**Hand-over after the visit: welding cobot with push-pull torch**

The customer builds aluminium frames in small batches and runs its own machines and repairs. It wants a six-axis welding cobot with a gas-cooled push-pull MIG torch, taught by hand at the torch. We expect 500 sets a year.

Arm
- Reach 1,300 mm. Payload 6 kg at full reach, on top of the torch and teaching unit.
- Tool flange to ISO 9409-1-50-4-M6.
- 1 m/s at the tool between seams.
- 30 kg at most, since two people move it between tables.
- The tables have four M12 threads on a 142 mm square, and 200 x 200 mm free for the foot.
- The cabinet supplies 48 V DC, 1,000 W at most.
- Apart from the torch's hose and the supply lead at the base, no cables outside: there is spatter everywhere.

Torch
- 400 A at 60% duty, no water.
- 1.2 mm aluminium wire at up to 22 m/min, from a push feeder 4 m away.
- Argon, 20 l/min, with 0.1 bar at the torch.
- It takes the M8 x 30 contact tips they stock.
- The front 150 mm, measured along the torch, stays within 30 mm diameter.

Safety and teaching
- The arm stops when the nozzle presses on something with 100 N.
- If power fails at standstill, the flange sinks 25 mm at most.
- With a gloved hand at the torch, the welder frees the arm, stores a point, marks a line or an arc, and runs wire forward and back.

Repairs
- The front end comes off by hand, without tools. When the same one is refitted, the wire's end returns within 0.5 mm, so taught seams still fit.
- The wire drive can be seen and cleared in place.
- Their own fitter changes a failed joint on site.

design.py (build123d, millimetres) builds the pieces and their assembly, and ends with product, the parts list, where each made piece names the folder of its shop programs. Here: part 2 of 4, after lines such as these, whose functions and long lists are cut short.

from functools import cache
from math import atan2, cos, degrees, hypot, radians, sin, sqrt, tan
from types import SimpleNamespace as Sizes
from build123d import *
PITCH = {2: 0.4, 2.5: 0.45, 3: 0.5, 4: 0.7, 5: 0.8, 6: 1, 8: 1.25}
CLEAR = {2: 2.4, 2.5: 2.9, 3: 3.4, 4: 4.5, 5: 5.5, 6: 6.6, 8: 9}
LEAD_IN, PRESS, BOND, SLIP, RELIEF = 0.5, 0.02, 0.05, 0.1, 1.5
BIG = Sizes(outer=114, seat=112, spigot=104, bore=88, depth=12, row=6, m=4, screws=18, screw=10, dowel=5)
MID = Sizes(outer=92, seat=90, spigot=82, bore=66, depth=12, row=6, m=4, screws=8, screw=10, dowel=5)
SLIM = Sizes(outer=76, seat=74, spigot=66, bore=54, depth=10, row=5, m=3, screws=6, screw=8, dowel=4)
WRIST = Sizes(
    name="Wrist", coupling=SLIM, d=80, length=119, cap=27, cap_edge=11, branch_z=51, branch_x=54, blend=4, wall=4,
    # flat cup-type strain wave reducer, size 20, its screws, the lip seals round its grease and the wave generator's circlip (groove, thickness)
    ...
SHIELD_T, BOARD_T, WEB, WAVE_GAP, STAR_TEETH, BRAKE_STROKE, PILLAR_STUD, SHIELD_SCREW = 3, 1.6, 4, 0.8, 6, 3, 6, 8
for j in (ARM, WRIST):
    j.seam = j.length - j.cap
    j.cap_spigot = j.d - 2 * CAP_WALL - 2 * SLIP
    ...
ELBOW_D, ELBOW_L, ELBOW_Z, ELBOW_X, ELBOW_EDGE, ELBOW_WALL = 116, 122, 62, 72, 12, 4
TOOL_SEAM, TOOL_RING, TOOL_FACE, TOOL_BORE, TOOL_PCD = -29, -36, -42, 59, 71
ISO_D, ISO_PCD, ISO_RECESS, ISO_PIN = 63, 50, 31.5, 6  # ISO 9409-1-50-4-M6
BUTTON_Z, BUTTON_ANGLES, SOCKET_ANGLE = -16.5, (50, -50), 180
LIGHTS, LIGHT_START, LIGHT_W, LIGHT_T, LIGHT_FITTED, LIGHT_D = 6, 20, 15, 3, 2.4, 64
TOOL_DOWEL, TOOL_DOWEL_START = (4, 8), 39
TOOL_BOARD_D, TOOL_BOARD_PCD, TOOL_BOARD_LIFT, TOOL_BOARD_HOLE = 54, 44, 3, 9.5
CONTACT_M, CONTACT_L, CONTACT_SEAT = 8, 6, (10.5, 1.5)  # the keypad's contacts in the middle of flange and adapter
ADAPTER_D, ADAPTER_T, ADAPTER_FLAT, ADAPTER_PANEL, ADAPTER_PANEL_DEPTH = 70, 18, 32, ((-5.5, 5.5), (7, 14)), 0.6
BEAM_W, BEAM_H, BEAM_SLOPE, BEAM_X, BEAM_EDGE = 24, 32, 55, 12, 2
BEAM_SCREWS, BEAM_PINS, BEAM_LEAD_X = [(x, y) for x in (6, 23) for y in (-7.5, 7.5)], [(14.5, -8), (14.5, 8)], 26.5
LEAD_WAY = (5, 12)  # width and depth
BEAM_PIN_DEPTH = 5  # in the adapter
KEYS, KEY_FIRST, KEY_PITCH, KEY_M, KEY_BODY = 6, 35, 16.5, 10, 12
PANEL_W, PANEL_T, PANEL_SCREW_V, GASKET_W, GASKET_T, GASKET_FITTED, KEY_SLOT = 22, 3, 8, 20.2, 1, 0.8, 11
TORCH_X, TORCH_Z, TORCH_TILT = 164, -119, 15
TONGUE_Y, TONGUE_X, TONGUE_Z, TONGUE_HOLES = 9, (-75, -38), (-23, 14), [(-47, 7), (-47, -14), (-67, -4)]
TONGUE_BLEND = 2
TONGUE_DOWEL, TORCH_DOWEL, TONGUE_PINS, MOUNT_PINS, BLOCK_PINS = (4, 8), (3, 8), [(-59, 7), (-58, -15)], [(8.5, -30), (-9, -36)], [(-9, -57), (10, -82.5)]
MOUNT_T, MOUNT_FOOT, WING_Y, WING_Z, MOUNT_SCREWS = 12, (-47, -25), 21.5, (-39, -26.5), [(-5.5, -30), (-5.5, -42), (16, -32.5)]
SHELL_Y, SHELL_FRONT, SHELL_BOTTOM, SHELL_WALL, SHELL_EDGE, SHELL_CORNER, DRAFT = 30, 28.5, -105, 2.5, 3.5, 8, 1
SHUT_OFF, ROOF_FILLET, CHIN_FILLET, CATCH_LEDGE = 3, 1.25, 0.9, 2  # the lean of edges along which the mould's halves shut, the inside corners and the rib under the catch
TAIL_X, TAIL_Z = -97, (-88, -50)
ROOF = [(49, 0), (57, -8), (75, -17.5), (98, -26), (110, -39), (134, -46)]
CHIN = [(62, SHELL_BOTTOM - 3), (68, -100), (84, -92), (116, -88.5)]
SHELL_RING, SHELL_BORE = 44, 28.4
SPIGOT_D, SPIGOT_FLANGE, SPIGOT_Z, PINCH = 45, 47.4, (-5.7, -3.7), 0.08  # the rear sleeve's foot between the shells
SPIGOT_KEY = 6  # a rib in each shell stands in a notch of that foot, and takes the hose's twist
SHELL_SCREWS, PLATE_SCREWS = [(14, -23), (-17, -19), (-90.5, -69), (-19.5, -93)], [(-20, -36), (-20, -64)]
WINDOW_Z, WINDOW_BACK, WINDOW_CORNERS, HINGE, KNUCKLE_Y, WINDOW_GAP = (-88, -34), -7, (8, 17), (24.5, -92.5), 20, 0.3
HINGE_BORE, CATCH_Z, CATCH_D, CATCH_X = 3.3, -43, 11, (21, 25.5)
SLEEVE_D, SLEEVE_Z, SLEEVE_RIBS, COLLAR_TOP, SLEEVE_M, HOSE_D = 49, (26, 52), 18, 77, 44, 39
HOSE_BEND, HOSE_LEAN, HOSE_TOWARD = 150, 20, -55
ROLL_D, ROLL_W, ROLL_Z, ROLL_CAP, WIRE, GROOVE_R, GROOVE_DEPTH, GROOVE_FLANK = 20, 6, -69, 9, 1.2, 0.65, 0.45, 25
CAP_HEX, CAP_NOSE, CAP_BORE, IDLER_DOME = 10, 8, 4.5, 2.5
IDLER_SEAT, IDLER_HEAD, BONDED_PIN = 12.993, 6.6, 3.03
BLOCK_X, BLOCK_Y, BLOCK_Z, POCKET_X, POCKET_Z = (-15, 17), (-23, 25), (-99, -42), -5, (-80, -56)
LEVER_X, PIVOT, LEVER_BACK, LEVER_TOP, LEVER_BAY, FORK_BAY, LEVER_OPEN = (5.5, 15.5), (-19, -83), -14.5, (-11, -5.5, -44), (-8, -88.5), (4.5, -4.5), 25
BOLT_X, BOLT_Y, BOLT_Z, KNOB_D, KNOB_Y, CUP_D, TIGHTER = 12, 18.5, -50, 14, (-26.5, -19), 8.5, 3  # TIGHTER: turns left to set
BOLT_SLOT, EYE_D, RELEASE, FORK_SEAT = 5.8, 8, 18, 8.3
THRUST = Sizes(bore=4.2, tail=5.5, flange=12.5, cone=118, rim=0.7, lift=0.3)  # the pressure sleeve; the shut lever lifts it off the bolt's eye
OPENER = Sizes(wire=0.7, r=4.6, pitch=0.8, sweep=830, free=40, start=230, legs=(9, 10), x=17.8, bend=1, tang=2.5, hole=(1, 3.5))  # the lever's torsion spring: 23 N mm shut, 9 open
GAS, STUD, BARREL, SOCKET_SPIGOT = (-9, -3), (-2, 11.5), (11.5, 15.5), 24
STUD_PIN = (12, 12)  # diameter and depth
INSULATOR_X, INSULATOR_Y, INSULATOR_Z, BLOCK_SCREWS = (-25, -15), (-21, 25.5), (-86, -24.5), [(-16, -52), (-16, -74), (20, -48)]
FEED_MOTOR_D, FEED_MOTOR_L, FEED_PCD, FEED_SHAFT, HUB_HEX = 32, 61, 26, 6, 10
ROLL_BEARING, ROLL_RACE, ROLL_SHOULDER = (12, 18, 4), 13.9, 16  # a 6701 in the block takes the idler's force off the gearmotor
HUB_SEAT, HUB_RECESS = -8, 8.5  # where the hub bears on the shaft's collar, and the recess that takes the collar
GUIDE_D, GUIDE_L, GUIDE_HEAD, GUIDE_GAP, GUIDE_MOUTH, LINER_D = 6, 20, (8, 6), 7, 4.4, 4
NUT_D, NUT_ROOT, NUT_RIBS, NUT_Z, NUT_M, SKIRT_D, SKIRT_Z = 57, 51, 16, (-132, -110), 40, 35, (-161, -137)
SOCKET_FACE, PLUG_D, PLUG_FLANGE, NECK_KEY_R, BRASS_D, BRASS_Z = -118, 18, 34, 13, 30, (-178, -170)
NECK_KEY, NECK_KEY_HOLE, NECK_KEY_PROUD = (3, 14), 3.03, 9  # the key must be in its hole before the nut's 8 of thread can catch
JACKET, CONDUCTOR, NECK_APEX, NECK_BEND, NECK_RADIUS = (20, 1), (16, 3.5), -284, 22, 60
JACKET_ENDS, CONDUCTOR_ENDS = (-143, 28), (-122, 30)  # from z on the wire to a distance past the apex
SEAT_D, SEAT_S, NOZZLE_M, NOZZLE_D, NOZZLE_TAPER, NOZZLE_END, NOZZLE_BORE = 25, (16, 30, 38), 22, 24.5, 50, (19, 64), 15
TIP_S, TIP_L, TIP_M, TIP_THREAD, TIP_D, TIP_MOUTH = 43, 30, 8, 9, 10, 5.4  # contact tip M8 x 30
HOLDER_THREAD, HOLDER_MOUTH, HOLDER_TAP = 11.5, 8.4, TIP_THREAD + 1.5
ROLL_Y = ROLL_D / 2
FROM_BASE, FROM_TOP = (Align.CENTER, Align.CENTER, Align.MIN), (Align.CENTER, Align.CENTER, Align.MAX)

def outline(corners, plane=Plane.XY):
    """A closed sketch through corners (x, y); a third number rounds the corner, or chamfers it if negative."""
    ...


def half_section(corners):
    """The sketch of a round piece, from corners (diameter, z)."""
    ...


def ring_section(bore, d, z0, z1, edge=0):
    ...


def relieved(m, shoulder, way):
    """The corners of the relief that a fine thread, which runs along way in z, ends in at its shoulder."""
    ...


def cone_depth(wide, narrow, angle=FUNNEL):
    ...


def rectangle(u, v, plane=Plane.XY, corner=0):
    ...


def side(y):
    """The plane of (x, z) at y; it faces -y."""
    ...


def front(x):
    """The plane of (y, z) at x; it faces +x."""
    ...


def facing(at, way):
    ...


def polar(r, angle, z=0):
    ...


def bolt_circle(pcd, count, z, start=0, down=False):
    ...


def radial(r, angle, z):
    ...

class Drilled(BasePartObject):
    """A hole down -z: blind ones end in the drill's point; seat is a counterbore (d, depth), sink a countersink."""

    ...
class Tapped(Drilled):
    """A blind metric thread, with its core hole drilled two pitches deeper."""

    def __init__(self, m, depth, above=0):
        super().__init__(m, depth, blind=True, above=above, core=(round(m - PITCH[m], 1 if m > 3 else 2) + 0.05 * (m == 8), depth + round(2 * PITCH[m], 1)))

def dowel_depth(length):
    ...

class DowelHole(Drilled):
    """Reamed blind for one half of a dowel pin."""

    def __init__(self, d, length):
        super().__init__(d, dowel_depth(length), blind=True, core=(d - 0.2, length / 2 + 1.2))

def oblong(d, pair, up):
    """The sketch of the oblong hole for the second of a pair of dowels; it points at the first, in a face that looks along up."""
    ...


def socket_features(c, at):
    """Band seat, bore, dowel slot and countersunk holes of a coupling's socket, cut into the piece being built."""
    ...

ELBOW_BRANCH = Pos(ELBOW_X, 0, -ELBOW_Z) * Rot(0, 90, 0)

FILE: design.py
def elbow_skin(stock=0):
    with BuildPart() as skin:
        revolve(Rot(0, 0, 180) * half_section([(0, 30), (ELBOW_D, 30), (ELBOW_D, -ELBOW_L - 30), (0, -ELBOW_L - 30)]), Axis.Z)
        with Locations(ELBOW_BRANCH * Pos(0, 0, stock)):
            Cylinder(MID.outer / 2, ELBOW_X + stock, align=FROM_TOP)
        fillet([e for e in skin.edges() if e.geom_type not in (GeomType.LINE, GeomType.CIRCLE)], 4)
        revolve(half_section([(0, -ELBOW_L - 3), (ELBOW_D - 0.2, -ELBOW_L, ELBOW_EDGE - 3), (ELBOW_D + 0.2, ELBOW_EDGE - 2 - ELBOW_L), (ELBOW_D + 20, ELBOW_EDGE - 2 - ELBOW_L), (ELBOW_D + 20, -ELBOW_L - 40), (0, -ELBOW_L - 40)]), Axis.Z, mode=Mode.SUBTRACT)
        split(bisect_by=Plane.XY.offset(stock), keep=Keep.BOTTOM)
    return skin.part


def elbow_room(prints=0):
    inner = ELBOW_D - 2 * ELBOW_WALL
    with BuildPart() as room:
        revolve(Rot(0, 0, 180) * half_section([(0, prints), (BIG.spigot - 3, prints), (BIG.spigot - 3, -BIG.depth - 2), (inner, -BIG.depth - 8), (inner, ELBOW_WALL - ELBOW_L, ELBOW_EDGE - 7), (0, ELBOW_WALL - ELBOW_L - 3)]), Axis.Z)
        with Locations(ELBOW_BRANCH * Pos(0, 0, prints)):
            Cylinder(MID.spigot / 2 - 1.5, ELBOW_X + prints, align=FROM_TOP)
    return room.part


def make_elbow():
    with BuildPart() as part:
        add(elbow_skin())
        add(elbow_room(), mode=Mode.SUBTRACT)
        socket_features(BIG, Pos())
        socket_features(MID, ELBOW_BRANCH)
    return part.part


# ================================================================ tool flange
TOOL_SCREWS = (TOOL_PCD, LIGHTS)
TOOL_SCREW_START = LIGHT_START + 180 / LIGHTS
WALL_PARTS = [radial(WRIST.d / 2 - 1, angle, BUTTON_Z) for angle in (*BUTTON_ANGLES, SOCKET_ANGLE)]


def tool_oblong():
    return oblong(TOOL_DOWEL[0], [place.position for place in bolt_circle(TOOL_PCD, 2, TOOL_SEAM, TOOL_DOWEL_START)], (0, 0, -1))


def make_tool_housing():
    with BuildPart() as part:
        revolve(half_section([(LIGHT_D + 0.4, TOOL_SEAM), (WRIST.d, TOOL_SEAM, -0.3), (WRIST.d, -SLIM.depth, -0.3), (SLIM.seat, -SLIM.depth), (SLIM.seat, 0), (TOOL_BORE, 0),
                              (TOOL_BORE, TOOL_SEAM + LIGHT_FITTED), (LIGHT_D + 0.4, TOOL_SEAM + LIGHT_FITTED)]), Axis.Z)
        socket_features(SLIM, Pos())
        with BuildSketch(Plane.XY.offset(TOOL_SEAM)):
            with PolarLocations(WRIST.d / 2 - 5, LIGHTS, LIGHT_START):
                Rectangle(20, LIGHT_W)
        extrude(amount=LIGHT_FITTED, mode=Mode.SUBTRACT)
        with Locations(*bolt_circle(*TOOL_SCREWS, TOOL_SEAM, TOOL_SCREW_START, down=True)):
            Tapped(3, 5)
        with Locations(*bolt_circle(TOOL_PCD, 1, TOOL_SEAM, TOOL_DOWEL_START, down=True)):
            DowelHole(*TOOL_DOWEL)
        extrude(tool_oblong(), -dowel_depth(TOOL_DOWEL[1]), mode=Mode.SUBTRACT)
        with Locations(*WALL_PARTS):
            Drilled(8, 11, seat=(11.5, 0.2), above=2)
    return part.part


def make_light_ring():  # translucent; squeezed by a fifth all round, it is also the gasket between housing and flange
    with BuildPart() as part:
        with BuildSketch():
            with PolarLocations(0, LIGHTS, LIGHT_START):
                Rectangle(WRIST.d, LIGHT_W, align=(Align.MIN, Align.CENTER))
            Circle(WRIST.d / 2, mode=Mode.INTERSECT)
            Circle(LIGHT_D / 2)
            Circle(TOOL_BOARD_D / 2 + 0.5, mode=Mode.SUBTRACT)
        extrude(amount=LIGHT_T)
    return part.part


def make_tool_flange():
    with BuildPart() as part:
        revolve(half_section([(0, TOOL_FACE + 5), (ISO_RECESS, TOOL_FACE + 5), (ISO_RECESS, TOOL_FACE, -LEAD_IN), (ISO_D, TOOL_FACE, -LEAD_IN), (ISO_D, TOOL_RING), (WRIST.d, TOOL_RING, -1), (WRIST.d, TOOL_SEAM, -0.3), (0, TOOL_SEAM)]), Axis.Z)
        with Locations(*bolt_circle(*TOOL_SCREWS, TOOL_RING, TOOL_SCREW_START, down=True)):
            Drilled(CLEAR[3], TOOL_SEAM - TOOL_RING, seat=(6, 3.2))
        with Locations(*bolt_circle(ISO_PCD, 4, TOOL_FACE, 45, down=True)):
            Tapped(6, 9.6)
        with Locations(*bolt_circle(ISO_PCD, 1, TOOL_FACE, 180, down=True)):
            Drilled(ISO_PIN, 7, blind=True, core=(ISO_PIN - 0.2, 8))
        with Locations(*bolt_circle(TOOL_BOARD_PCD, 3, TOOL_SEAM)):
            Tapped(2.5, 5)
        with Locations(*bolt_circle(TOOL_PCD, 2, TOOL_SEAM, TOOL_DOWEL_START)):
            DowelHole(*TOOL_DOWEL)
        with Locations(facing((0, 0, TOOL_FACE + 5), (0, 0, -1))):
            Drilled(CONTACT_M, TOOL_SEAM - TOOL_FACE, seat=CONTACT_SEAT)
    return part.part


def contact_insert():  # one half of the keypad's connector, which closes as the bracket is bolted on
    d, head = CONTACT_SEAT[0] - 0.5, CONTACT_SEAT[1] + 0.5
    with BuildPart() as part:
        revolve(half_section([(0, -CONTACT_L), (CONTACT_M, -CONTACT_L, -0.3), (CONTACT_M, 0), (d, 0), (d, head, -0.3), (0, head)]), Axis.Z)
        with Locations(*bolt_circle(d, 2, head)):
            Box(2.4, 1.5, 2.4, mode=Mode.SUBTRACT)
    return part.part


def make_tool_board():
    with BuildPart() as part:
        with BuildSketch():
            Circle(TOOL_BOARD_D / 2)
            with PolarLocations(TOOL_BOARD_PCD / 2, 3):
                Circle(1.35, mode=Mode.SUBTRACT)
            Circle(TOOL_BOARD_HOLE / 2, mode=Mode.SUBTRACT)
        extrude(amount=BOARD_T)
    return part.part


# ================================================================ teaching bracket
TORCH_ON_BRACKET = Pos(TORCH_X, 0, TORCH_Z) * Rot(0, TORCH_TILT, 0)
ALONG_BEAM = Pos(BEAM_X, 0, 0) * Rot(0, BEAM_SLOPE, 0) * Rot(-90, 0, 0)  # x down the beam, z out of its keyed side
KEY_S = [KEY_FIRST + k * KEY_PITCH for k in range(KEYS)]
KEY_MID, KEY_SPAN = (KEY_S[0] + KEY_S[-1]) / 2, KEY_S[-1] - KEY_S[0]
PANEL_SCREWS = [(s + KEY_PITCH / 2, way * PANEL_SCREW_V) for s in KEY_S[::2] for way in (-1, 1)]
PANEL_Z = BEAM_W / 2 - PANEL_T
KEY_RECESSES = [(PANEL_W + 0.6, PANEL_W + 0.6, PANEL_T), (GASKET_W + 0.3, GASKET_W + 0.3, PANEL_T + GASKET_FITTED), (PANEL_W - 3, KEY_SLOT, BEAM_W - 3)]  # panel on its ledge, gasket, keys


def adapter_panel():
    return rectangle(*ADAPTER_PANEL, front(ADAPTER_FLAT), 1.6)


def adapter_oblong():
    return oblong(3, BEAM_PINS, (0, 0, -1))


def make_adapter():  # tumbled before it is anodised, which breaks its edges
    with BuildPart() as part:
        revolve(half_section([(0, 0), (ADAPTER_D, 0, -LEAD_IN), (ADAPTER_D, ADAPTER_T, -LEAD_IN), (ISO_RECESS - BOND, ADAPTER_T), (ISO_RECESS - BOND, ADAPTER_T + 4, -LEAD_IN), (0, ADAPTER_T + 4)]), Axis.Z)
        extrude(rectangle((ADAPTER_FLAT, ADAPTER_D), (-ADAPTER_D, ADAPTER_D)), ADAPTER_T, mode=Mode.SUBTRACT)
        with Locations(*bolt_circle(ISO_PCD, 4, 0, 45, down=True), *bolt_circle(ISO_PCD, 2, 0, 90, down=True)):
            Drilled(CLEAR[6], ADAPTER_T, seat=(10.5, 10))
        with Locations(*bolt_circle(ISO_PCD, 1, ADAPTER_T, 180)):
            Drilled(ISO_PIN, 7, blind=True, core=(ISO_PIN - 0.2, 8))
        with Locations(*[(x, y, ADAPTER_T) for x, y in BEAM_SCREWS]):
            Drilled(CLEAR[4], ADAPTER_T, seat=(7.5, ADAPTER_T - 5), above=4)
        with Locations(facing((*BEAM_PINS[0], 0), (0, 0, -1))):
            Drilled(3, BEAM_PIN_DEPTH, blind=True, core=(2.8, BEAM_PIN_DEPTH + 1))
        extrude(adapter_oblong(), -BEAM_PIN_DEPTH, mode=Mode.SUBTRACT)
        extrude(adapter_panel(), ADAPTER_PANEL_DEPTH, dir=(-1, 0, 0), mode=Mode.SUBTRACT)
        # way for the keypad's lead
        with BuildSketch():
            with Locations((BEAM_LEAD_X / 2, 0)):
                SlotCenterToCenter(BEAM_LEAD_X, LEAD_WAY[0])
        extrude(amount=LEAD_WAY[1], mode=Mode.SUBTRACT)
        with Locations((0, 0, ADAPTER_T + 4)):
            Drilled(CONTACT_M, CONTACT_L + 3, seat=CONTACT_SEAT, core=(7.3, ADAPTER_T + 4))
    return part.part


def beam_outline():
    """The side view of the beam, in the torch's x and z."""
    top = [(TORCH_ON_BRACKET.inverse() * Pos(BEAM_X + way * BEAM_H / 2 / sin(radians(BEAM_SLOPE)), 0, 0)).position for way in (-1, 1)]
    down = lambda p, z: p.X + (p.Z - z) / tan(radians(BEAM_SLOPE - TORCH_TILT))
    (low, high), nose = TONGUE_Z, TONGUE_X[1]
    return [(top[0].X, top[0].Z), (down(top[0], low), low, 3), (nose - 9, low, 3), (nose, low + 9, 3), (nose, high, 3), (down(top[1], high), high, 8), (top[1].X, top[1].Z)]


def tongue_oblong():
    return TORCH_ON_BRACKET * oblong(TONGUE_DOWEL[0], [(x, 0, z) for x, z in TONGUE_PINS], (0, -1, 0))


def make_beam():  # tumbled before it is anodised, which breaks its edges
    with BuildPart() as part:
        extrude(TORCH_ON_BRACKET * outline(beam_outline(), side(0)), BEAM_W / 2, both=True)
        # the tongue that takes the torch mount
        for ys, blend in (((TONGUE_Y, BEAM_W), TONGUE_BLEND), ((-BEAM_W, 0), 0)):
            extrude(TORCH_ON_BRACKET * rectangle((TONGUE_X[0], 0), ys, corner=blend), 40, both=True, mode=Mode.SUBTRACT)
        with BuildSketch(Plane(ALONG_BEAM * Rot(0, 90, 0))):
            with GridLocations(BEAM_W, BEAM_H, 2, 2):
                RegularPolygon(BEAM_EDGE, 4)
        extrude(amount=160, both=True, mode=Mode.SUBTRACT)
        with Locations(*[TORCH_ON_BRACKET * facing((x, TONGUE_Y, z), (0, 1, 0)) for x, z in TONGUE_HOLES]):
            Drilled(CLEAR[6], TONGUE_Y, seat=(11, 5.5))
        with Locations(*[TORCH_ON_BRACKET * facing((x, 0, z), (0, -1, 0)) for x, z in TONGUE_PINS[:1]]):
            DowelHole(*TONGUE_DOWEL)
        extrude(tongue_oblong(), -dowel_depth(TONGUE_DOWEL[1]), mode=Mode.SUBTRACT)
        for length, width, depth in KEY_RECESSES:
            with BuildSketch(Plane(ALONG_BEAM * Pos(KEY_MID, 0, BEAM_W / 2))):
                SlotOverall(KEY_SPAN + length, width)
            extrude(amount=-depth, mode=Mode.SUBTRACT)
        with Locations(*[ALONG_BEAM * Pos(s, v, PANEL_Z - GASKET_FITTED) for s, v in PANEL_SCREWS]):
            Tapped(2, 5)
        with Locations(*BEAM_SCREWS):
            Tapped(4, 8)
        with Locations(*BEAM_PINS):
            Drilled(3, 5.5, blind=True, core=(2.8, 6.5))
        with Locations((BEAM_LEAD_X, 0)):
            Drilled(7, 26, blind=True)
    return part.part


def make_key_panel():
    with BuildPart() as part:
        with BuildSketch():
            with Locations((KEY_MID, 0)):
                SlotCenterToCenter(KEY_SPAN, PANEL_W)
        extrude(amount=PANEL_T)
        with Locations(*[(s, 0, PANEL_T) for s in KEY_S]):
            Drilled(KEY_M, PANEL_T)
        with Locations(*[(s, v, PANEL_T) for s, v in PANEL_SCREWS]):
            Drilled(CLEAR[2], PANEL_T, sink=4.5)
    return part.part


def make_key_gasket():
    with BuildPart() as part:
        with BuildSketch():
            with Locations((KEY_MID, 0)):
                SlotCenterToCenter(KEY_SPAN, GASKET_W)
                SlotCenterToCenter(KEY_SPAN + 2, KEY_SLOT, mode=Mode.SUBTRACT)
            with Locations(*PANEL_SCREWS):
                Circle(1.05, mode=Mode.SUBTRACT)
        extrude(amount=GASKET_T)
    return part.part


def make_key_board():
    with BuildPart() as part:
        with BuildSketch():
            with Locations((KEY_MID, 0)):
                RectangleRounded(KEY_SPAN + 12, KEY_SLOT - 1, 3)
        extrude(amount=BOARD_T)
    return part.part


def mount_outline():
    (low, high), foot = TONGUE_Z, INSULATOR_X[0]
    return [(foot, MOUNT_FOOT[0]), (foot, MOUNT_FOOT[1]), (TONGUE_X[1], -8, 10), (TONGUE_X[1], high, 3), (TONGUE_X[0] + 12, high, 4), (TONGUE_X[0] + 0.5, 1, 4), (TONGUE_X[0] + 0.5, -12, 4),
            (TONGUE_X[0] + 18, low, 4), (foot - 17, low - 3, 6), (foot - 15, MOUNT_FOOT[0], 3)]


def mount_wing():
    """Widens the foot behind the insulating plate, against a push across the neck."""
    return rectangle((INSULATOR_X[0] - MOUNT_T, INSULATOR_X[0]), WING_Z, side(0))


def make_torch_mount():
    with BuildPart() as part:
        extrude(outline(mount_outline(), side(-MOUNT_T / 2)), MOUNT_T / 2, both=True)
        extrude(mount_wing(), WING_Y, dir=(0, 1, 0))
        with Locations(*[facing((x, 0, z), (0, 1, 0)) for x, z in TONGUE_HOLES]):
            Drilled(6, MOUNT_T)
        with Locations(*[facing((INSULATOR_X[0], y, z), (1, 0, 0)) for y, z in MOUNT_SCREWS]):
            Tapped(5, 8.5)
        with Locations(*[facing((x, 0, z), (0, 1, 0)) for x, z in TONGUE_PINS]):
            DowelHole(*TONGUE_DOWEL)
        with Locations(*[facing((INSULATOR_X[0], y, z), (1, 0, 0)) for y, z in MOUNT_PINS]):
            DowelHole(*TORCH_DOWEL)
    return part.part


# ================================================================ torch housing
def shell_outline(inset):
    low, high = TAIL_Z
    corners = [(SHELL_FRONT, SHELL_BOTTOM, 4.5), (SHELL_FRONT, 12, 4.5), (-38, 12, 4.5), (-46, -27, 20), (-52, high, 14), (TAIL_X, high, 4.5), (TAIL_X, low, 4.5), (-35, low, 22), (-24, SHELL_BOTTOM, 4.5)]
    return offset(outline(corners, side(0)), -inset) if inset else outline(corners, side(0))


def drawn_in(line, by):
    """A line of (diameter, z) with its bends rounded, moved to its left by a wall's thickness."""
    points = [Vector(d / 2, z) for d, z in line]
    lefts = [(b - a).normalized().rotate(Axis.Z, 90) for a, b in zip(points, points[1:])]
    moved = [p + (m + n) * by / (1 + m.dot(n)) for p, m, n in zip(points, lefts[:1] + lefts, lefts + lefts[-1:])]
    return [(2 * p.X, p.Y, 12 * (0 < k < len(line) - 1)) for k, p in enumerate(moved)]


@cache
def shell_body(inset):
    """The right half of the housing, solid; with an inset, the room inside it."""
    y, x, corner = SHELL_Y - inset, SHELL_FRONT - inset - 0.6, SHELL_CORNER - inset
    with BuildPart() as body:
        extrude(shell_outline(inset), y, dir=(0, 1, 0), taper=DRAFT)
        fillet(body.edges().group_by(Axis.Y)[-1], SHELL_EDGE - inset)
        extrude(outline([(x + 0.6, y - 14), (x + 0.2, y - 0.1, corner), (x - 18, y + 0.1), (x - 18, y + 5), (x + 5, y + 5), (x + 5, y - 14)], Plane.XY.offset(-120)), 140, dir=(0, 0, 1), mode=Mode.SUBTRACT)
        roof, chin = drawn_in(ROOF, -inset), drawn_in(CHIN, inset)
        revolve(Rot(0, 0, -90) * half_section([(0, 1.5 * inset), (ROOF[0][0] - 1.25 * inset, -inset), *roof[1:], (roof[-1][0], 30), (0, 30)]), Axis.Z, mode=Mode.SUBTRACT)
        revolve(Rot(0, 0, 90) * half_section([(chin[0][0], -120), *chin, (chin[-1][0], -120)]), Axis.Z, 110, mode=Mode.SUBTRACT)
    return body.part


def creases(body, zs):
    """A half body's sharp edges between two heights, but for those of its parting face."""
    normals = {}
    for face in body.faces():
        for edge in face.edges().filter_by_position(Axis.Z, *zs).filter_by_position(Axis.Y, 1, SHELL_Y):
            normals.setdefault(edge, []).append(face.normal_at(edge @ 0.5))
    return [edge for edge, pair in normals.items() if pair[0].get_angle(pair[-1]) > 18]


@cache
def shell_room():
    """The room in the right half, rounded where roof and chin meet the walls."""
    with BuildPart() as room:
        add(shell_body(SHELL_WALL))
        fillet(creases(room.part, (TAIL_Z[1], SPIGOT_Z[0])), ROOF_FILLET)
        fillet([edge for edge in creases(room.part, (SHELL_BOTTOM, TAIL_Z[0])) if edge.center().X < 0], CHIN_FILLET)
    return room.part


def window_outline(gap, y):
    """The window from the side; its top edge falls away behind the hinge, so that it can swing out."""
    (low, high), (lower, upper) = WINDOW_Z, WINDOW_CORNERS
    sill = lambda x: (x, low - gap + (SHELL_FRONT - SHELL_WALL - x) * tan(radians(SHUT_OFF)))  # it rises a little toward the back
    return outline([sill(SHELL_FRONT + 5), (SHELL_FRONT + 5, high + gap), (HINGE[0] - 4, high + gap, 40), (WINDOW_BACK - gap, high + gap - 8, upper + gap), (*sill(WINDOW_BACK - gap), lower + gap)], side(y))


def window_opening():
    with BuildPart() as opening:
        extrude(window_outline(WINDOW_GAP, 0), SHELL_Y + 1, dir=(0, 1, 0), taper=-DRAFT)
    return opening.part


def knuckle_opening(top=HINGE[1] + 6):
    with BuildPart() as opening:
        extrude(rectangle((HINGE[0] - 8, HINGE[0] + 8), (HINGE[1] - 5.1, top), side(0)), KNUCKLE_Y + WINDOW_GAP, dir=(0, 1, 0), taper=SHUT_OFF)
    return opening.part


def mount_opening():
    with BuildPart() as opening:
        extrude(offset(outline(mount_outline(), side(0)), 1), MOUNT_T + 0.3, dir=(0, 1, 0), taper=SHUT_OFF)
    return opening.part


def catch_bay():
    """What lies ahead of the leaning back of the catch and its ledge."""
    with BuildPart() as bay:
        extrude(rectangle((CATCH_X[0], SHELL_FRONT + 10), (WINDOW_Z[0] + 3, 0), side(0)), SHELL_Y + 2, dir=(0, 1, 0), taper=-SHUT_OFF)
    return bay.part


def catch_ledge():
    with BuildPart() as ledge:
        extrude(rectangle((0, SHELL_FRONT), (WINDOW_Z[1] - 3, WINDOW_Z[1] + WINDOW_GAP + CATCH_LEDGE), side(0)), SHELL_Y, dir=(0, 1, 0), taper=-DRAFT)
        add(catch_bay(), mode=Mode.INTERSECT)
        add(shell_body(SHELL_WALL / 2), mode=Mode.INTERSECT)
    return ledge.part


@cache
def half_shell():
    """What both shells have, drawn as the right one."""
    hx, hz = HINGE
    with BuildPart() as part:
        add(shell_body(0))
        revolve(half_section([(0, SHELL_BOTTOM - 3), (SHELL_RING, SHELL_BOTTOM - 1.4), (SHELL_RING, SHELL_BOTTOM + 1), (0, SHELL_BOTTOM + 1)]), Axis.Z, 180)
        add(shell_room(), mode=Mode.SUBTRACT)
        revolve(half_section([(0, SPIGOT_Z[0] - 4), (SPIGOT_FLANGE + 0.6, SPIGOT_Z[0] - 4), (SPIGOT_FLANGE + 0.6, SPIGOT_Z[1] + 0.2), (SPIGOT_D - PINCH, SPIGOT_Z[1] + 0.2), (SPIGOT_D - PINCH, 3), (0, 3)]), Axis.Z, mode=Mode.SUBTRACT)
        extrude(rectangle((SLIP - SPIGOT_KEY / 2, SPIGOT_KEY / 2 - SLIP), (SPIGOT_Z[0], SPIGOT_Z[1] + 1), side(SPIGOT_D / 2)), 2.5, dir=(0, 1, 0), taper=-DRAFT)
        with Locations((0, 0, SHELL_BOTTOM + 4)):
            Drilled(SHELL_BORE, 8)
        add(bosses([(TAIL_X + 3, SHELL_SCREWS[2][1])], 6, 0, SHELL_Y))  # ties the tail's boss to the wall
        # hinge ear, opening and catch
        add(bosses([HINGE], 6.8, KNUCKLE_Y + WINDOW_GAP, SHELL_Y))
        add(catch_ledge())
        add(window_opening(), mode=Mode.SUBTRACT)
        add(knuckle_opening(), mode=Mode.SUBTRACT)
        extrude(outline([(hx - 0.5, hz + 4.4), (hx + 4.1, hz + 4.1, 3.9), (hx + 4.4, hz - 0.5), (hx + 8, hz - 0.5), (hx + 8, hz + 6), (hx - 0.5, hz + 6)], side(KNUCKLE_Y - 1)), 14, dir=(0, 1, 0), mode=Mode.SUBTRACT)
        with Locations(facing((hx, SHELL_Y, hz), (0, 1, 0))):
            Drilled(3 - BOND, 12)
        r = CATCH_D / 2
        with BuildPart():
            extrude(outline([(0, CATCH_Z - r), (r, CATCH_Z - r, r - 0.1), (r, WINDOW_Z[1] + 1), (0, WINDOW_Z[1] + 1)], front(CATCH_X[0] - 1)), 8, dir=(1, 0, 0))
            extrude(rectangle((0, CATCH_X[1]), (CATCH_Z - 9, 0), side(0)), r + 1, dir=(0, 1, 0), taper=DRAFT, mode=Mode.INTERSECT)
            add(catch_bay(), mode=Mode.INTERSECT)
        with Locations(facing((CATCH_X[1], 0, CATCH_Z), (1, 0, 0))):
            Drilled(6.1, 3)
    return part.part


def bosses(places, d, y0, y1):
    """Drafted screw bosses of diameter d at y0 that run out to the wall at y1, as in the right shell."""
    with BuildPart() as part:
        with BuildSketch(side(y0)):
            with Locations(*places):
                Circle(d / 2)
        extrude(amount=y1 - y0, dir=(0, 1, 0), taper=-0.6)
        add(shell_body(SHELL_WALL / 2), mode=Mode.INTERSECT)
    return part.part


def core_pins(places, d, depth):
    with BuildPart() as pins:
        with BuildSketch(side(0)):
            with Locations(*places):
                Circle(d / 2)
        extrude(amount=depth, dir=(0, 1, 0), taper=0.6)
    return pins.part


def make_right_shell():
    with BuildPart() as part:
        add(half_shell())
        add(bosses(SHELL_SCREWS, 7, 0, SHELL_Y))
        add(core_pins(SHELL_SCREWS, 2.8, SHELL_Y - 4), mode=Mode.SUBTRACT)
    return part.part


def make_left_shell():
    well = SHELL_Y - 5
    with BuildPart() as drawn_right:
        add(half_shell())
        add(bosses(SHELL_SCREWS, 7.4, 0, SHELL_Y))
        add(bosses(PLATE_SCREWS, 7, -INSULATOR_Y[0], SHELL_Y))
        add(bosses(SHELL_SCREWS + PLATE_SCREWS, 10.4, well - 1.5, SHELL_Y))
        add(core_pins(SHELL_SCREWS + PLATE_SCREWS, 4.3, well), mode=Mode.SUBTRACT)
        with BuildSketch(side(well - 0.1)):
            with Locations(*SHELL_SCREWS, *PLATE_SCREWS):
                Circle(3.7)
        extrude(amount=8, dir=(0, 1, 0), taper=-DRAFT, mode=Mode.SUBTRACT)
        add(mount_opening(), mode=Mode.SUBTRACT)
        with Locations(facing((HINGE[0], SHELL_Y, HINGE[1]), (0, 1, 0))):
            Drilled(HINGE_BORE - 0.1, 12)  # slides off the hinge pin
    with BuildPart() as part:
        add(mirror(drawn_right.part, Plane.XZ, mode=Mode.PRIVATE))
    return part.part


def window_plan(inset):
    x, y, lean = SHELL_FRONT - 0.2 - inset, SHELL_Y - inset, 0.7
    return outline([(x, lean - y, SHELL_CORNER - inset), (x, y - lean, SHELL_CORNER - inset), (WINDOW_BACK - 2, y), (WINDOW_BACK - 2, -y)], Plane.XY.offset(SHELL_BOTTOM))


def knuckle_plan():
    hx, y = HINGE[0], KNUCKLE_Y - 0.2
    return outline([(hx + 5, -y), (hx + 5, y), (hx - 5, y - 0.2), (hx - 5, 0.2 - y)], Plane.XY.offset(SHELL_BOTTOM))


def make_window():
    with BuildPart() as part:
        extrude(window_plan(0), -SHELL_BOTTOM, dir=(0, 0, 1))
        extrude(window_plan(SHELL_WALL), -SHELL_BOTTOM, dir=(0, 0, 1), mode=Mode.SUBTRACT)
        extrude(window_outline(0, 0), SHELL_Y + 1, both=True, mode=Mode.INTERSECT)
        with BuildPart():
            with BuildSketch(side(0)):
                with Locations(HINGE):
                    Circle(3.8)
                    Rectangle(3.8, WINDOW_Z[0] - HINGE[1] + 0.5, align=(Align.MIN, Align.MIN))
                    Circle(HINGE_BORE / 2, mode=Mode.SUBTRACT)
            extrude(amount=KNUCKLE_Y, both=True)
            extrude(knuckle_plan(), -SHELL_BOTTOM, dir=(0, 0, 1), mode=Mode.INTERSECT)
        with Locations(facing((SHELL_FRONT - 0.2 - SHELL_WALL, 0, CATCH_Z), (-1, 0, 0))):
            Drilled(6.1, 1.2)
    return part.part


def make_rear_sleeve():
    (ribs, top), (foot, flange), bore = SLEEVE_Z, SPIGOT_Z, SPIGOT_D - 3.2
    with BuildPart() as part:
        revolve(half_section([(bore, foot), (SPIGOT_FLANGE - 0.1, foot), (SPIGOT_FLANGE, flange), (SPIGOT_D, flange), (SPIGOT_D, 0.2), (SLEEVE_D - 0.6, 0.2), (SLEEVE_D, ribs), (SLEEVE_D - 0.6, top),
                              *relieved(SLEEVE_M, top, -1), (SLEEVE_M, top + 9, -1), (HOSE_D - 1, top + 9), (HOSE_D - 0.7, top - 2.5), (bore - 1, top - 2.5, 0.8)]), Axis.Z)
        with BuildSketch(Plane.XY.offset(ribs)):
            with PolarLocations(SLEEVE_D / 2 - 0.6, SLEEVE_RIBS):
                Rectangle(2.8, 6)
        extrude(amount=top - ribs - 0.5, taper=0.7)
        extrude(rectangle((-SPIGOT_KEY / 2, SPIGOT_KEY / 2), (-SLEEVE_D, SLEEVE_D), Plane.XY.offset(flange)), 3, dir=(0, 0, -1), taper=-DRAFT, mode=Mode.SUBTRACT)
    return part.part


def make_rear_collar():
    top = SLEEVE_Z[1]
    with BuildPart() as part:
        revolve(half_section([(SLEEVE_M, top + 0.2), (SLEEVE_D + 1.4, top + 0.2), (SLEEVE_D + 0.8, COLLAR_TOP, 2), (HOSE_D + 0.6, COLLAR_TOP), (HOSE_D + 0.8, COLLAR_TOP - 3), (HOSE_D + 3.3, COLLAR_TOP - 3), (HOSE_D + 3.6, top + 11),
                              (SLEEVE_M + 0.4, top + 11), (SLEEVE_M + 0.4, top + 9), (SLEEVE_M, top + 9)]), Axis.Z)
    return part.part


def hose():
    """The hose pack's sleeve and cuff, as far as its first bend; above the collar the bundle fills it."""
    with BuildPart() as part:
        revolve(half_section([(HOSE_D - 4, SLEEVE_Z[1] + 9), (HOSE_D + 3, SLEEVE_Z[1] + 9), (HOSE_D + 3, COLLAR_TOP - 3), (HOSE_D, COLLAR_TOP - 3), (HOSE_D, COLLAR_TOP + 3), (0, COLLAR_TOP + 3), (0, COLLAR_TOP), (HOSE_D - 4, COLLAR_TOP)]), Axis.Z)
        with BuildSketch(Plane.XY.offset(COLLAR_TOP + 3)):
            Circle(HOSE_D / 2)
        revolve(axis=Axis(polar(HOSE_BEND, HOSE_TOWARD, COLLAR_TOP + 3), polar(1, HOSE_TOWARD + 90)), revolution_arc=HOSE_LEAN)
    return part.part


# ================================================================ wire drive
FEED_AXIS = Pos(0, ROLL_Y, ROLL_Z) * Rot(0, 90, 0)  # z along the motor's shaft, from the plane of the wire
IDLER_AXIS = Pos(0, -ROLL_Y, ROLL_Z) * Rot(0, 90, 0)
BOLT_AXIS = Pos(BOLT_X, BOLT_Y, BOLT_Z) * Rot(90, 0, 0)  # z from the eye toward the thumb nut

FEED_SCREWS = bolt_circle(FEED_PCD, 4, 0, 45)
SHAFT_END = ROLL_W / 2 + ROLL_CAP - 1
ROLL_SEAT, HUB_TAIL = (ROLL_BEARING[1] - PRESS / 2, ROLL_BEARING[2]), POCKET_X - ROLL_BEARING[2]
# where the set screws bear on the cable stud and on the two wire guides
STUD_SCREW = facing((STUD[0], STUD[1] + STUD_PIN[0] / 2, BLOCK_Z[1] - STUD_PIN[1] / 2), (0, 1, 0))
GUIDE_SCREWS = [facing((0, way * GUIDE_D / 2, ROLL_Z - way * (GUIDE_GAP + 10)), (0, way, 0)) for way in (-1, 1)]
FORK_Z = BOLT_Y - LEVER_TOP[0]  # the lever's back, along the swing bolt


def opener_leg(k):
    """Where the torsion spring's leg for the block (0) or the lever (1) leaves the coil; z runs along the leg."""
    at = Pos(OPENER.x - k * OPENER.pitch * OPENER.sweep / 360, *PIVOT)
    return at * Rot(OPENER.start - k * OPENER.sweep, 0, 0) * Pos(0, OPENER.r, 0) * Rot(180 * k, 0, 0)


def opener_tang(k):
    return tuple((opener_leg(k) * Pos(0, 0, OPENER.legs[k])).position)[1:]


def bolt_slot(ys, floor=0):
    return rectangle(ys, (BOLT_Z - BOLT_SLOT / 2, BOLT_Z + BOLT_SLOT / 2), front(floor))


def make_body_block():
    (back, face), (bottom, top) = BLOCK_X, BLOCK_Z
    with BuildPart() as part:
        extrude(rectangle(BLOCK_X, BLOCK_Y, Plane.XY.offset(bottom)), top - bottom)
        extrude(rectangle((-40, 40), POCKET_Z, front(POCKET_X)), 40, mode=Mode.SUBTRACT)
        extrude(rectangle((-40, LEVER_BAY[0]), (LEVER_BAY[1], 0), front(LEVER_X[0]), 3), 40, mode=Mode.SUBTRACT)
        extrude(rectangle((-40, FORK_BAY[1]), (POCKET_Z[1] - 1, 0), front(FORK_BAY[0])), 40, mode=Mode.SUBTRACT)
        extrude(bolt_slot((-40, 40), BOLT_X - 5), 40, mode=Mode.SUBTRACT)
        with Locations(FEED_AXIS * Pos(0, 0, POCKET_X)):
            Drilled(ROLL_SHOULDER, POCKET_X - back, seat=ROLL_SEAT)
        with Locations(facing((LEVER_X[0], *PIVOT), (1, 0, 0))):
            Tapped(4, 8)
        with Locations(*[facing((back, y, z), (-1, 0, 0)) for y, z in BLOCK_SCREWS]):
            Tapped(4, 7)
        with Locations(*[facing((back, y, z), (-1, 0, 0)) for y, z in BLOCK_PINS]):
            DowelHole(*TORCH_DOWEL)
        with Locations(facing((STUD[0], BLOCK_Y[1], STUD_SCREW.position.Z), (0, 1, 0))):
            Drilled(6, BLOCK_Y[1] - STUD[1])
        for y, place in zip(BLOCK_Y, GUIDE_SCREWS):
            with Locations(facing((0, y, place.position.Z), (0, y, 0))):
                Drilled(3, abs(y), seat=(4.5, abs(y) - 9))
        with Locations((0, 0, top)):
            Drilled(GUIDE_D, top - bottom, seat=GUIDE_HEAD)
            with Locations(STUD):
                Drilled(*STUD_PIN)
            with Locations(GAS):
                Drilled(4.2, top - bottom, seat=(5, 7))  # gas passage
            with Locations((BOLT_X, BOLT_Y)):
                Drilled(BONDED_PIN, top - POCKET_Z[1])
        with Locations(facing((0, 0, bottom), (0, 0, -1))):
            Drilled(SOCKET_SPIGOT, 9)
        with Locations(facing((face, *opener_tang(0)), (1, 0, 0))):
            Drilled(*OPENER.hole, blind=True)
    return part.part


def make_insulating_plate():  # parts the live block from motor and mount
    back, face = INSULATOR_X
    with BuildPart() as part:
        extrude(rectangle(INSULATOR_Y, INSULATOR_Z, front(back), 3), face - back)
        with Locations(FEED_AXIS * Pos(0, 0, back) * Rot(180, 0, 0)):
            Drilled(10, face - back, seat=(16, 2))
        with Locations(*[FEED_AXIS * Pos(0, 0, face) * place for place in FEED_SCREWS]):
            Drilled(CLEAR[3], face - back, seat=(6, 6))
        with Locations(*[facing((face, y, z), (1, 0, 0)) for y, z in MOUNT_SCREWS]):
            Drilled(CLEAR[5], face - back, seat=(9, 7))
        with Locations(*[facing((back, y, z), (-1, 0, 0)) for y, z in BLOCK_SCREWS]):
            Drilled(CLEAR[4], face - back, seat=(7.5, 6))
        with Locations(*[facing((x, INSULATOR_Y[0], z), (0, -1, 0)) for x, z in PLATE_SCREWS]):
            Tapped(3, 7)
        with Locations(*[facing((back, y, z), (-1, 0, 0)) for y, z in MOUNT_PINS], *[facing((face, y, z), (1, 0, 0)) for y, z in BLOCK_PINS]):
            DowelHole(*TORCH_DOWEL)
    return part.part


def feed_motor():
    face = INSULATOR_X[0]
    with BuildPart() as part:
        revolve(half_section([(0, face - FEED_MOTOR_L), (FEED_MOTOR_D - 4, face - FEED_MOTOR_L, -1), (FEED_MOTOR_D - 4, face - FEED_MOTOR_L + 8), (FEED_MOTOR_D, face - FEED_MOTOR_L + 8), (FEED_MOTOR_D, face, -0.3),
                              (15.9, face), (15.9, face + 1.8), (FEED_SHAFT + 0.1, face + 1.8), (FEED_SHAFT + 0.1, face - 12), (0, face - 12)]), Axis.Z)
        with Locations(*[Pos(0, 0, face) * place for place in FEED_SCREWS]):
            Drilled(3, 6)
    return part.part


def feed_shaft():
    with BuildPart() as part:
        revolve(half_section([(0, INSULATOR_X[0] - 11.9), (FEED_SHAFT, INSULATOR_X[0] - 11.9), (FEED_SHAFT, HUB_SEAT - 1), (FEED_SHAFT + 2, HUB_SEAT - 1), (FEED_SHAFT + 2, HUB_SEAT),
                              (FEED_SHAFT - 0.02, HUB_SEAT), (FEED_SHAFT - 0.02, ROLL_W / 2 - 0.5), (4, ROLL_W / 2 - 0.5), (4, SHAFT_END, -0.4), (0, SHAFT_END)]), Axis.Z)
        extrude(rectangle((0, FEED_SHAFT / 2 + 0.8), (-0.98, 0.98), Plane.XY.offset(HUB_SEAT)), 10)
        extrude(rectangle((-3, 3), (-0.4, 0.4), Plane.XY.offset(SHAFT_END)), -1.4, mode=Mode.SUBTRACT)
    return part.part


def make_roll_hub():  # insulates the roll, and the bearing that its tail slides into, from the motor
    journal = ROLL_BEARING[0] - PRESS
    with BuildPart() as part:
        revolve(half_section([(FEED_SHAFT, HUB_SEAT), (HUB_RECESS, HUB_SEAT), (HUB_RECESS, HUB_TAIL), (journal, HUB_TAIL, -0.3), (journal, POCKET_X + 0.5),
                              (ROLL_D - 1, POCKET_X + 0.5), (ROLL_D - 1, -ROLL_W / 2), (FEED_SHAFT, -ROLL_W / 2)]), Axis.Z)
        with BuildSketch(Plane.XY.offset(-ROLL_W / 2)):
            RegularPolygon((HUB_HEX - SLIP) / 2, 6, major_radius=False)
            Circle(FEED_SHAFT / 2, mode=Mode.SUBTRACT)
        extrude(amount=ROLL_W - 0.3)
        extrude(rectangle((0, FEED_SHAFT / 2 + 1), (-1, 1), Plane.XY.offset(HUB_SEAT)), 12, mode=Mode.SUBTRACT)
    return part.part


def roll_rim():
    """The rim of both rolls, with a U groove: the wire stands 0.15 proud of each half, so it is gripped and the rims part."""
    half, flank = ROLL_W / 2, radians(GROOVE_FLANK)
    apex = GROOVE_DEPTH + GROOVE_R / sin(flank) - GROOVE_R
    return [(ROLL_D, -half, -0.3), (ROLL_D, -apex * tan(flank)), (ROLL_D - 2 * apex, 0, GROOVE_R), (ROLL_D, apex * tan(flank)), (ROLL_D, half, -0.3)]


def make_drive_roll():
    with BuildPart() as part:
        revolve(half_section([(0, -ROLL_W / 2), *roll_rim(), (0, ROLL_W / 2)]), Axis.Z)
        with BuildSketch():
            RegularPolygon(HUB_HEX / 2, 6, major_radius=False)
        extrude(amount=ROLL_W, both=True, mode=Mode.SUBTRACT)
    return part.part


def make_roll_cap():  # a spanner takes its nose, while a screwdriver through it holds the shaft
    top = ROLL_W / 2 + ROLL_CAP
    with BuildPart() as part:
        revolve(half_section([(0, ROLL_W / 2), (ROLL_D - 2, ROLL_W / 2, -0.3), (ROLL_D - 2, top, -0.6), (0, top)]), Axis.Z)
        with BuildSketch(Plane.XY.offset(top)):
            RegularPolygon(CAP_HEX / 2, 6, major_radius=False)
        extrude(amount=CAP_NOSE)
        with Locations((0, 0, top + CAP_NOSE)):
            Drilled(4, ROLL_CAP + CAP_NOSE, seat=(CAP_BORE, CAP_NOSE))
    return part.part


def make_idler():  # runs on a 624 bearing
    with BuildPart() as part:
        revolve(half_section([(11, -ROLL_W / 2), *roll_rim(), (IDLER_SEAT, ROLL_W / 2, -0.3), (IDLER_SEAT, 1 - ROLL_W / 2), (11, 1 - ROLL_W / 2)]), Axis.Z)
    return part.part


def make_idler_pin():  # clamps the bearing's inner ring and the spacer to the lever
    head, lever = 1 - ROLL_W / 2, LEVER_X[0] + SLIP
    with BuildPart() as part:
        revolve(half_section([(0, head - 2), (IDLER_HEAD, head - 2, -0.3), (IDLER_HEAD, head), (3.99, head), (3.99, lever - 1), (4, lever - 1), (4, LEVER_X[1] + IDLER_DOME, 1.6), (0, LEVER_X[1] + IDLER_DOME)]), Axis.Z)
        extrude(rectangle((-IDLER_HEAD, IDLER_HEAD), (-0.5, 0.5), Plane.XY.offset(head - 2)), 1, mode=Mode.SUBTRACT)
    return part.part


def make_idler_spacer():
    with BuildPart() as part:
        revolve(ring_section(4.1, IDLER_HEAD, ROLL_W / 2, LEVER_X[0] + SLIP), Axis.Z)
    return part.part


def lever_outline():
    (py, pz), (back, face, top) = PIVOT, LEVER_TOP
    heel = lambda run: (py - run, pz + run * tan(radians(LEVER_OPEN)) - (pz - LEVER_BAY[1]) / cos(radians(LEVER_OPEN)))  # lies on the bay's floor when the lever is open
    return outline([(*heel(6.2), 0.5), (*heel(2), 2), (py + 4.5, pz - 4.5, 3.5), (py + 5.5, ROLL_Z - 8, 3), (-1, ROLL_Z - 5, 5), (-1, ROLL_Z + 4, 5), (face, ROLL_Z + 10, 4), (face, top, 1), (back, top, 1),
                    (back, ROLL_Z + 11, 5), (LEVER_BACK, ROLL_Z + 3, 10), (py - 4.5, pz + 3, 4)], front(LEVER_X[0] + SLIP))


def make_lever():
    (py, pz), thick = PIVOT, LEVER_X[1] - LEVER_X[0] - 2 * SLIP
    with BuildPart() as part:
        extrude(lever_outline(), thick, dir=(1, 0, 0))
        extrude(bolt_slot((-40, 0), BOLT_X - BOLT_SLOT / 2), 10, mode=Mode.SUBTRACT)
        with Locations(BOLT_AXIS * Pos(0, 0, FORK_Z)):
            Cone(0, FORK_SEAT / 2, cone_depth(FORK_SEAT, 0, THRUST.cone), align=FROM_TOP, mode=Mode.SUBTRACT)  # the pressure sleeve drops into it
        with Locations(facing((LEVER_X[1], *opener_tang(1)), (1, 0, 0))):
            Drilled(*OPENER.hole, blind=True)
        with Locations(facing((LEVER_X[1], py, pz), (1, 0, 0))):
            Drilled(5, thick + 1)
        with Locations(IDLER_AXIS * Pos(0, 0, LEVER_X[1])):
            Drilled(4, thick + 1)
    return part.part


def pivot_screw():
    with BuildPart() as part:
        length = LEVER_X[1] - LEVER_X[0]
        revolve(half_section([(0, -7), (4, -7, -0.4), (4, 0), (4.95, 0), (4.95, length), (8, length), (8, length + 3, -0.4), (0, length + 3)]), Axis.Z)
        with BuildSketch(Plane.XY.offset(length + 3)):
            RegularPolygon(1.25, 6, major_radius=False)
        extrude(amount=-2, mode=Mode.SUBTRACT)
    return part.part


def swing_bolt():
    with BuildPart() as part:
        with BuildSketch(Plane.XZ):
            Circle(EYE_D / 2)
        extrude(amount=BOLT_SLOT / 2 - 0.15, both=True)
        revolve(half_section([(0, 0), (4, 0), (4, 45, -0.4), (0, 45)]), Axis.Z)
        with Locations(facing((0, 3, 0), (0, 1, 0))):
            Drilled(3.1, 6)
    return part.part


SPRING = Sizes(wire=1.2, outer=8, fitted=10.5, free=12, coils=3)  # 19 N/mm, and the wire lifts it 0.7 more: 100 N on the wire as set, 160 N screwed home
CONE_Z = FORK_Z - cone_depth(FORK_SEAT, THRUST.tail, THRUST.cone), FORK_Z + cone_depth(THRUST.flange, FORK_SEAT, THRUST.cone)
SPRING_Z = (CONE_Z[1] + THRUST.rim, CONE_Z[1] + THRUST.rim + SPRING.fitted)


def make_pressure_sleeve():  # captive between the bolt's eye and the spring; its cone rides over the lever's fork, so the bolt swings in and out as it is set
    tail = EYE_D / 2 + THRUST.lift
    with BuildPart() as part:
        revolve(half_section([(THRUST.bore, tail), (THRUST.tail, tail), (THRUST.tail, CONE_Z[0]), (THRUST.flange, CONE_Z[1]), (THRUST.flange, SPRING_Z[0]), (THRUST.bore, SPRING_Z[0])]), Axis.Z)
    return part.part


def make_lever_spring():
    r, coils = OPENER.wire / 2, OPENER.pitch * OPENER.sweep / 360
    with BuildPart() as part:
        with BuildSketch(front(OPENER.x + r + PRESS)):
            with Locations(PIVOT):
                Circle(OPENER.r + r + PRESS)
                Circle(OPENER.r - r - PRESS, mode=Mode.SUBTRACT)
        extrude(amount=-coils - 2 * (r + PRESS))
        for k, length in enumerate(OPENER.legs):
            with BuildLine() as path:
                FilletPolyline(*[(opener_leg(k) * Pos(x, 0, z)).position for x, z in ((0, 0), (0, length), (-OPENER.bend - OPENER.tang, length))], radius=OPENER.bend)
            with BuildSketch(Plane(opener_leg(k))):
                Circle(r)
            sweep(path=path.wire())
    return part.part


def make_thumb_nut():  # its skirt meets the sleeve before the spring goes solid
    skirt, near, far = SPRING_Z[0] + TIGHTER * PITCH[4], BOLT_Y - KNOB_Y[1], BOLT_Y - KNOB_Y[0]
    with BuildPart() as part:
        revolve(half_section([(CUP_D, skirt), (CUP_D + 2.5, skirt, -0.3), (CUP_D + 2.5, near), (KNOB_D, near, -LEAD_IN), (KNOB_D, far, -1), (4, far), (4, SPRING_Z[1]), (CUP_D, SPRING_Z[1])]), Axis.Z)
    return part.part


def make_pressure_spring():
    with BuildPart() as part:
        revolve(ring_section(SPRING.outer - 2 * SPRING.wire, SPRING.outer, 0, SPRING.fitted), Axis.Z)
    return part.part


def make_wire_guide():
    """From its tip at z = 0; its head seats in the block, and the liner is a push fit in its rear."""
    d, shoulder = GUIDE_D - 0.03, GUIDE_L - GUIDE_HEAD[1]
    with BuildPart() as part:
        revolve(half_section([(2, cone_depth(GUIDE_MOUTH, 2)), (GUIDE_MOUTH, 0), (GUIDE_MOUTH + 0.4, 0), (d, 4), (d, shoulder), (GUIDE_HEAD[0] - 0.5, shoulder), (GUIDE_HEAD[0] - 0.5, GUIDE_L, -0.3),
                              (LINER_D, GUIDE_L), (LINER_D, 11), (2, 10.6)]), Axis.Z)
    return part.part


def make_cable_stud():  # crimped onto the 70 mm2 welding cable on the bench; it plugs into the block, and comes off with the hose
    (bore, d), pin, end = BARREL, STUD_PIN[0] - PRESS, LEAD_IN - STUD_PIN[1]
    with BuildPart() as part:
        revolve(half_section([(0, end), (pin, end, -LEAD_IN), (pin, 0), (d, 0), (d, 24, -LEAD_IN), (bore, 24, -LEAD_IN), (bore, 6), (0, 6)]), Axis.Z)
    return part.part


def make_gas_nipple():
    with BuildPart() as part:
        revolve(half_section([(3, -6), (5 - BOND, -6, -0.3), (5 - BOND, 0), (7, 0), (7, 2), (4.8, 2), (4.8, 9), (5.6, 9), (4.6, 13), (3, 13)]), Axis.Z)
    return part.part


# ================================================================ neck
NOZZLE_AXIS = Pos(0, 0, NECK_APEX) * Rot(0, 180 + NECK_BEND, 0)  # z along the wire, from the apex of the bend
PLUG_Z = (SOCKET_FACE - 5.5, SOCKET_FACE - 7, SOCKET_FACE - 9)  # undersides of the flanges of plug, bush and collar
BUSH_D, BUSH_L, PLUG_END, COLLAR_FLANGE, INSULATING_D, NUT_SEAT, NUT_BORE = (22, 25), 11, -137, 36, 38, SOCKET_FACE - 10, 33


def make_neck_socket():
    bottom, thread = BLOCK_Z[0], SHELL_BOTTOM - 2.3
    with BuildPart() as part:
        revolve(half_section([(10, bottom + 6.5, -LEAD_IN), (SOCKET_SPIGOT - BOND, bottom + 6.5, -LEAD_IN), (SOCKET_SPIGOT - BOND, bottom), (SOCKET_SPIGOT + 4, bottom), (SOCKET_SPIGOT + 4, thread), (NUT_M, thread, -1), (NUT_M, SOCKET_FACE, -1),
                              (PLUG_D, SOCKET_FACE, -1), (PLUG_D, bottom - 5), (10, bottom - 5)]), Axis.Z)
        with Locations(facing((NECK_KEY_R, 0, SOCKET_FACE), (0, 0, -1))):
            Drilled(NECK_KEY_HOLE, NECK_KEY_PROUD + 0.2, blind=True, core=(NECK_KEY[0] - 0.2, NECK_KEY_PROUD + 0.8))
    return part.part


def make_neck_plug():
    d, top, end = PLUG_D - 0.04, BLOCK_Z[0] - 6, PLUG_END
    with BuildPart() as part:
        revolve(half_section([(9, top, -LEAD_IN), (d, top, -LEAD_IN), (d, top - 4), (d - 2.4, top - 4), (d - 2.4, top - 6), (d, top - 6), (d, SOCKET_FACE), (PLUG_FLANGE, SOCKET_FACE, -0.3), (PLUG_FLANGE, PLUG_Z[0], -0.3), (BUSH_D[0], PLUG_Z[0]),
                              (BUSH_D[0], end, -LEAD_IN), (CONDUCTOR[0] + BOND, end, -LEAD_IN), (CONDUCTOR[0] + BOND, CONDUCTOR_ENDS[0]), (9, CONDUCTOR_ENDS[0])]), Axis.Z)
        with Locations((NECK_KEY_R, 0, SOCKET_FACE)):
            Drilled(NECK_KEY[0], SOCKET_FACE - PLUG_Z[0])
    return part.part


def make_neck_bush():  # insulates collar and jacket from the plug
    bore, d, end = BUSH_D[0] + BOND, BUSH_D[1] - BOND, PLUG_Z[0] - BUSH_L
    with BuildPart() as part:
        revolve(half_section([(bore, PLUG_Z[0], -0.3), (INSULATING_D, PLUG_Z[0]), (INSULATING_D, PLUG_Z[1]), (d, PLUG_Z[1]), (d, end, -0.3), (bore, end)]), Axis.Z)
    return part.part


def make_neck_collar():
    end, taper = BRASS_Z
    with BuildPart() as part:
        revolve(half_section([(BUSH_D[1], PLUG_Z[1], -0.3), (COLLAR_FLANGE, PLUG_Z[1], -0.3), (COLLAR_FLANGE, PLUG_Z[2], -0.3), (BRASS_D, PLUG_Z[2]), (BRASS_D, taper + 3, 6), (BRASS_D - 3, taper - 2), (JACKET[0] + 1.6, end),
                              (JACKET[0] + BOND, end), (JACKET[0] + BOND, JACKET_ENDS[0]), (BUSH_D[1], JACKET_ENDS[0])]), Axis.Z)
    return part.part


def make_nut_insert():
    with BuildPart() as part:
        revolve(half_section([(NUT_M, NUT_Z[1], -LEAD_IN), (NUT_M + 6, NUT_Z[1]), (NUT_M + 6, NUT_SEAT - 2), (NUT_BORE, NUT_SEAT - 2), (NUT_BORE, NUT_SEAT), (NUT_M + 0.6, NUT_SEAT), (NUT_M + 0.6, NUT_SEAT + 4), (NUT_M, NUT_SEAT + 4)]), Axis.Z)
    return part.part


def make_nut_washer():  # keeps the live insert off the collar, and so off jacket and nozzle
    bore, neck = BRASS_D + 0.4, NUT_BORE - BOND
    with BuildPart() as part:
        revolve(half_section([(bore, PLUG_Z[2], -0.2), (INSULATING_D, PLUG_Z[2]), (INSULATING_D, NUT_SEAT), (neck, NUT_SEAT), (neck, NUT_SEAT - 1.8, -0.3), (bore, NUT_SEAT - 1.8)]), Axis.Z)
    return part.part


def make_hand_nut():
    (low, top), (end, root), floor = NUT_Z, SKIRT_Z, NUT_SEAT - 2
    with BuildPart() as part:
        revolve(half_section([(NUT_M + 6, top), (NUT_D - 1, top), (NUT_D - 1.1, top - 2), (NUT_ROOT, top - 4.5), (NUT_ROOT - 0.6, low - 0.5, 1.5), (SKIRT_D + 2.5, low - 1, 1), (SKIRT_D + 0.8, root), (SKIRT_D - 0.4, end, 1.2),
                              (BRASS_D + 0.4, end), (BRASS_D + 1, floor), (NUT_M + 6, floor)]), Axis.Z)
        with BuildSketch(Plane.XY.offset(top)):
            with PolarLocations((NUT_D + NUT_ROOT) / 4 - 0.75, NUT_RIBS):
                RectangleRounded((NUT_D - NUT_ROOT) / 2 + 1.5, 4.6, 1.6)
        extrude(amount=low - top + 1, taper=DRAFT)
    return part.part


def neck_tube(d, wall, ends):
    run = NECK_RADIUS * tan(radians(NECK_BEND / 2))
    with BuildPart() as part:
        with BuildLine() as path:
            bent = (NOZZLE_AXIS * Pos(0, 0, run)).position
            Line((0, 0, ends[0]), (0, 0, NECK_APEX + run))
            TangentArc((0, 0, NECK_APEX + run), bent, tangent=(0, 0, -1))
            Line(bent, (NOZZLE_AXIS * Pos(0, 0, ends[1])).position)
        with BuildSketch(Plane.XY.offset(ends[0])):
            Circle(d / 2)
            Circle(d / 2 - wall, mode=Mode.SUBTRACT)
        sweep(path=path.wire())
    return part.part


def make_neck_jacket():
    return neck_tube(*JACKET, JACKET_ENDS)


def make_neck_conductor():
    with BuildPart() as part:
        add(neck_tube(*CONDUCTOR, CONDUCTOR_ENDS))
        with Locations(NOZZLE_AXIS * Pos(0, 0, CONDUCTOR_ENDS[1])):
            Drilled(10, HOLDER_THREAD + 2)
    return part.part


def make_nozzle_seat():
    start, shoulder, end = SEAT_S
    with BuildPart() as part:
        revolve(half_section([(JACKET[0], start, -LEAD_IN), (SEAT_D + 0.6, start, 0.8), (SEAT_D + 0.6, start + 3), (SEAT_D, start + 3.5), (SEAT_D, shoulder), *relieved(NOZZLE_M, shoulder, -1), (NOZZLE_M, end, -0.7), (18.2, end), (18.2, JACKET_ENDS[1]), (JACKET[0], JACKET_ENDS[1])]), Axis.Z)
        with BuildSketch(Plane.XY.offset(start + 5)):
            with PolarLocations(SEAT_D / 2 + 0.2, 6):
                Rectangle(2, 12)
        extrude(amount=shoulder - start - 5, mode=Mode.SUBTRACT)
    return part.part


def nozzle_insulator():
    end = SEAT_S[2]
    with BuildPart() as part:
        revolve(half_section([(15, CONDUCTOR_ENDS[1] + 0.5), (18, CONDUCTOR_ENDS[1] + 0.5, -0.3), (18, end), (20.5, end), (20.5, end + 2), (15, end + 2)]), Axis.Z)
    return part.part


def make_nozzle():
    (start, thread), (mouth, end) = SEAT_S[1:], NOZZLE_END
    with BuildPart() as part:
        revolve(half_section([(NOZZLE_M, start), (NOZZLE_D, start, -0.3), (NOZZLE_D, NOZZLE_TAPER - 1), (NOZZLE_D - 1, NOZZLE_TAPER), (mouth, end, 1), (NOZZLE_BORE, end), (18.5, NOZZLE_TAPER), (18.5, thread + 2),
                              (NOZZLE_M + 0.2, thread + 2), (NOZZLE_M + 0.2, thread), (NOZZLE_M, thread)]), Axis.Z)
    return part.part


def make_tip_holder():  # also the gas distributor
    face, rear = CONDUCTOR_ENDS[1], CONDUCTOR_ENDS[1] - HOLDER_THREAD
    with BuildPart() as part:
        revolve(half_section([(6, rear + cone_depth(HOLDER_MOUTH, 6)), (HOLDER_MOUTH, rear), (10, rear, -LEAD_IN), *relieved(10, face, 1), (12.5, face), (12.5, TIP_S, -LEAD_IN), (6, TIP_S)]), Axis.Z)
        with Locations((0, 0, TIP_S)):
            Tapped(TIP_M, HOLDER_TAP)
        with Locations(*[radial(7, 45 + 90 * k, face + 2.5) for k in range(4)]):
            Drilled(2, 5)
        with BuildSketch(Plane.XY.offset(TIP_S - 6)):
            with PolarLocations(6.5, 2):
                Rectangle(2, 12)
        extrude(amount=6, mode=Mode.SUBTRACT)
    return part.part
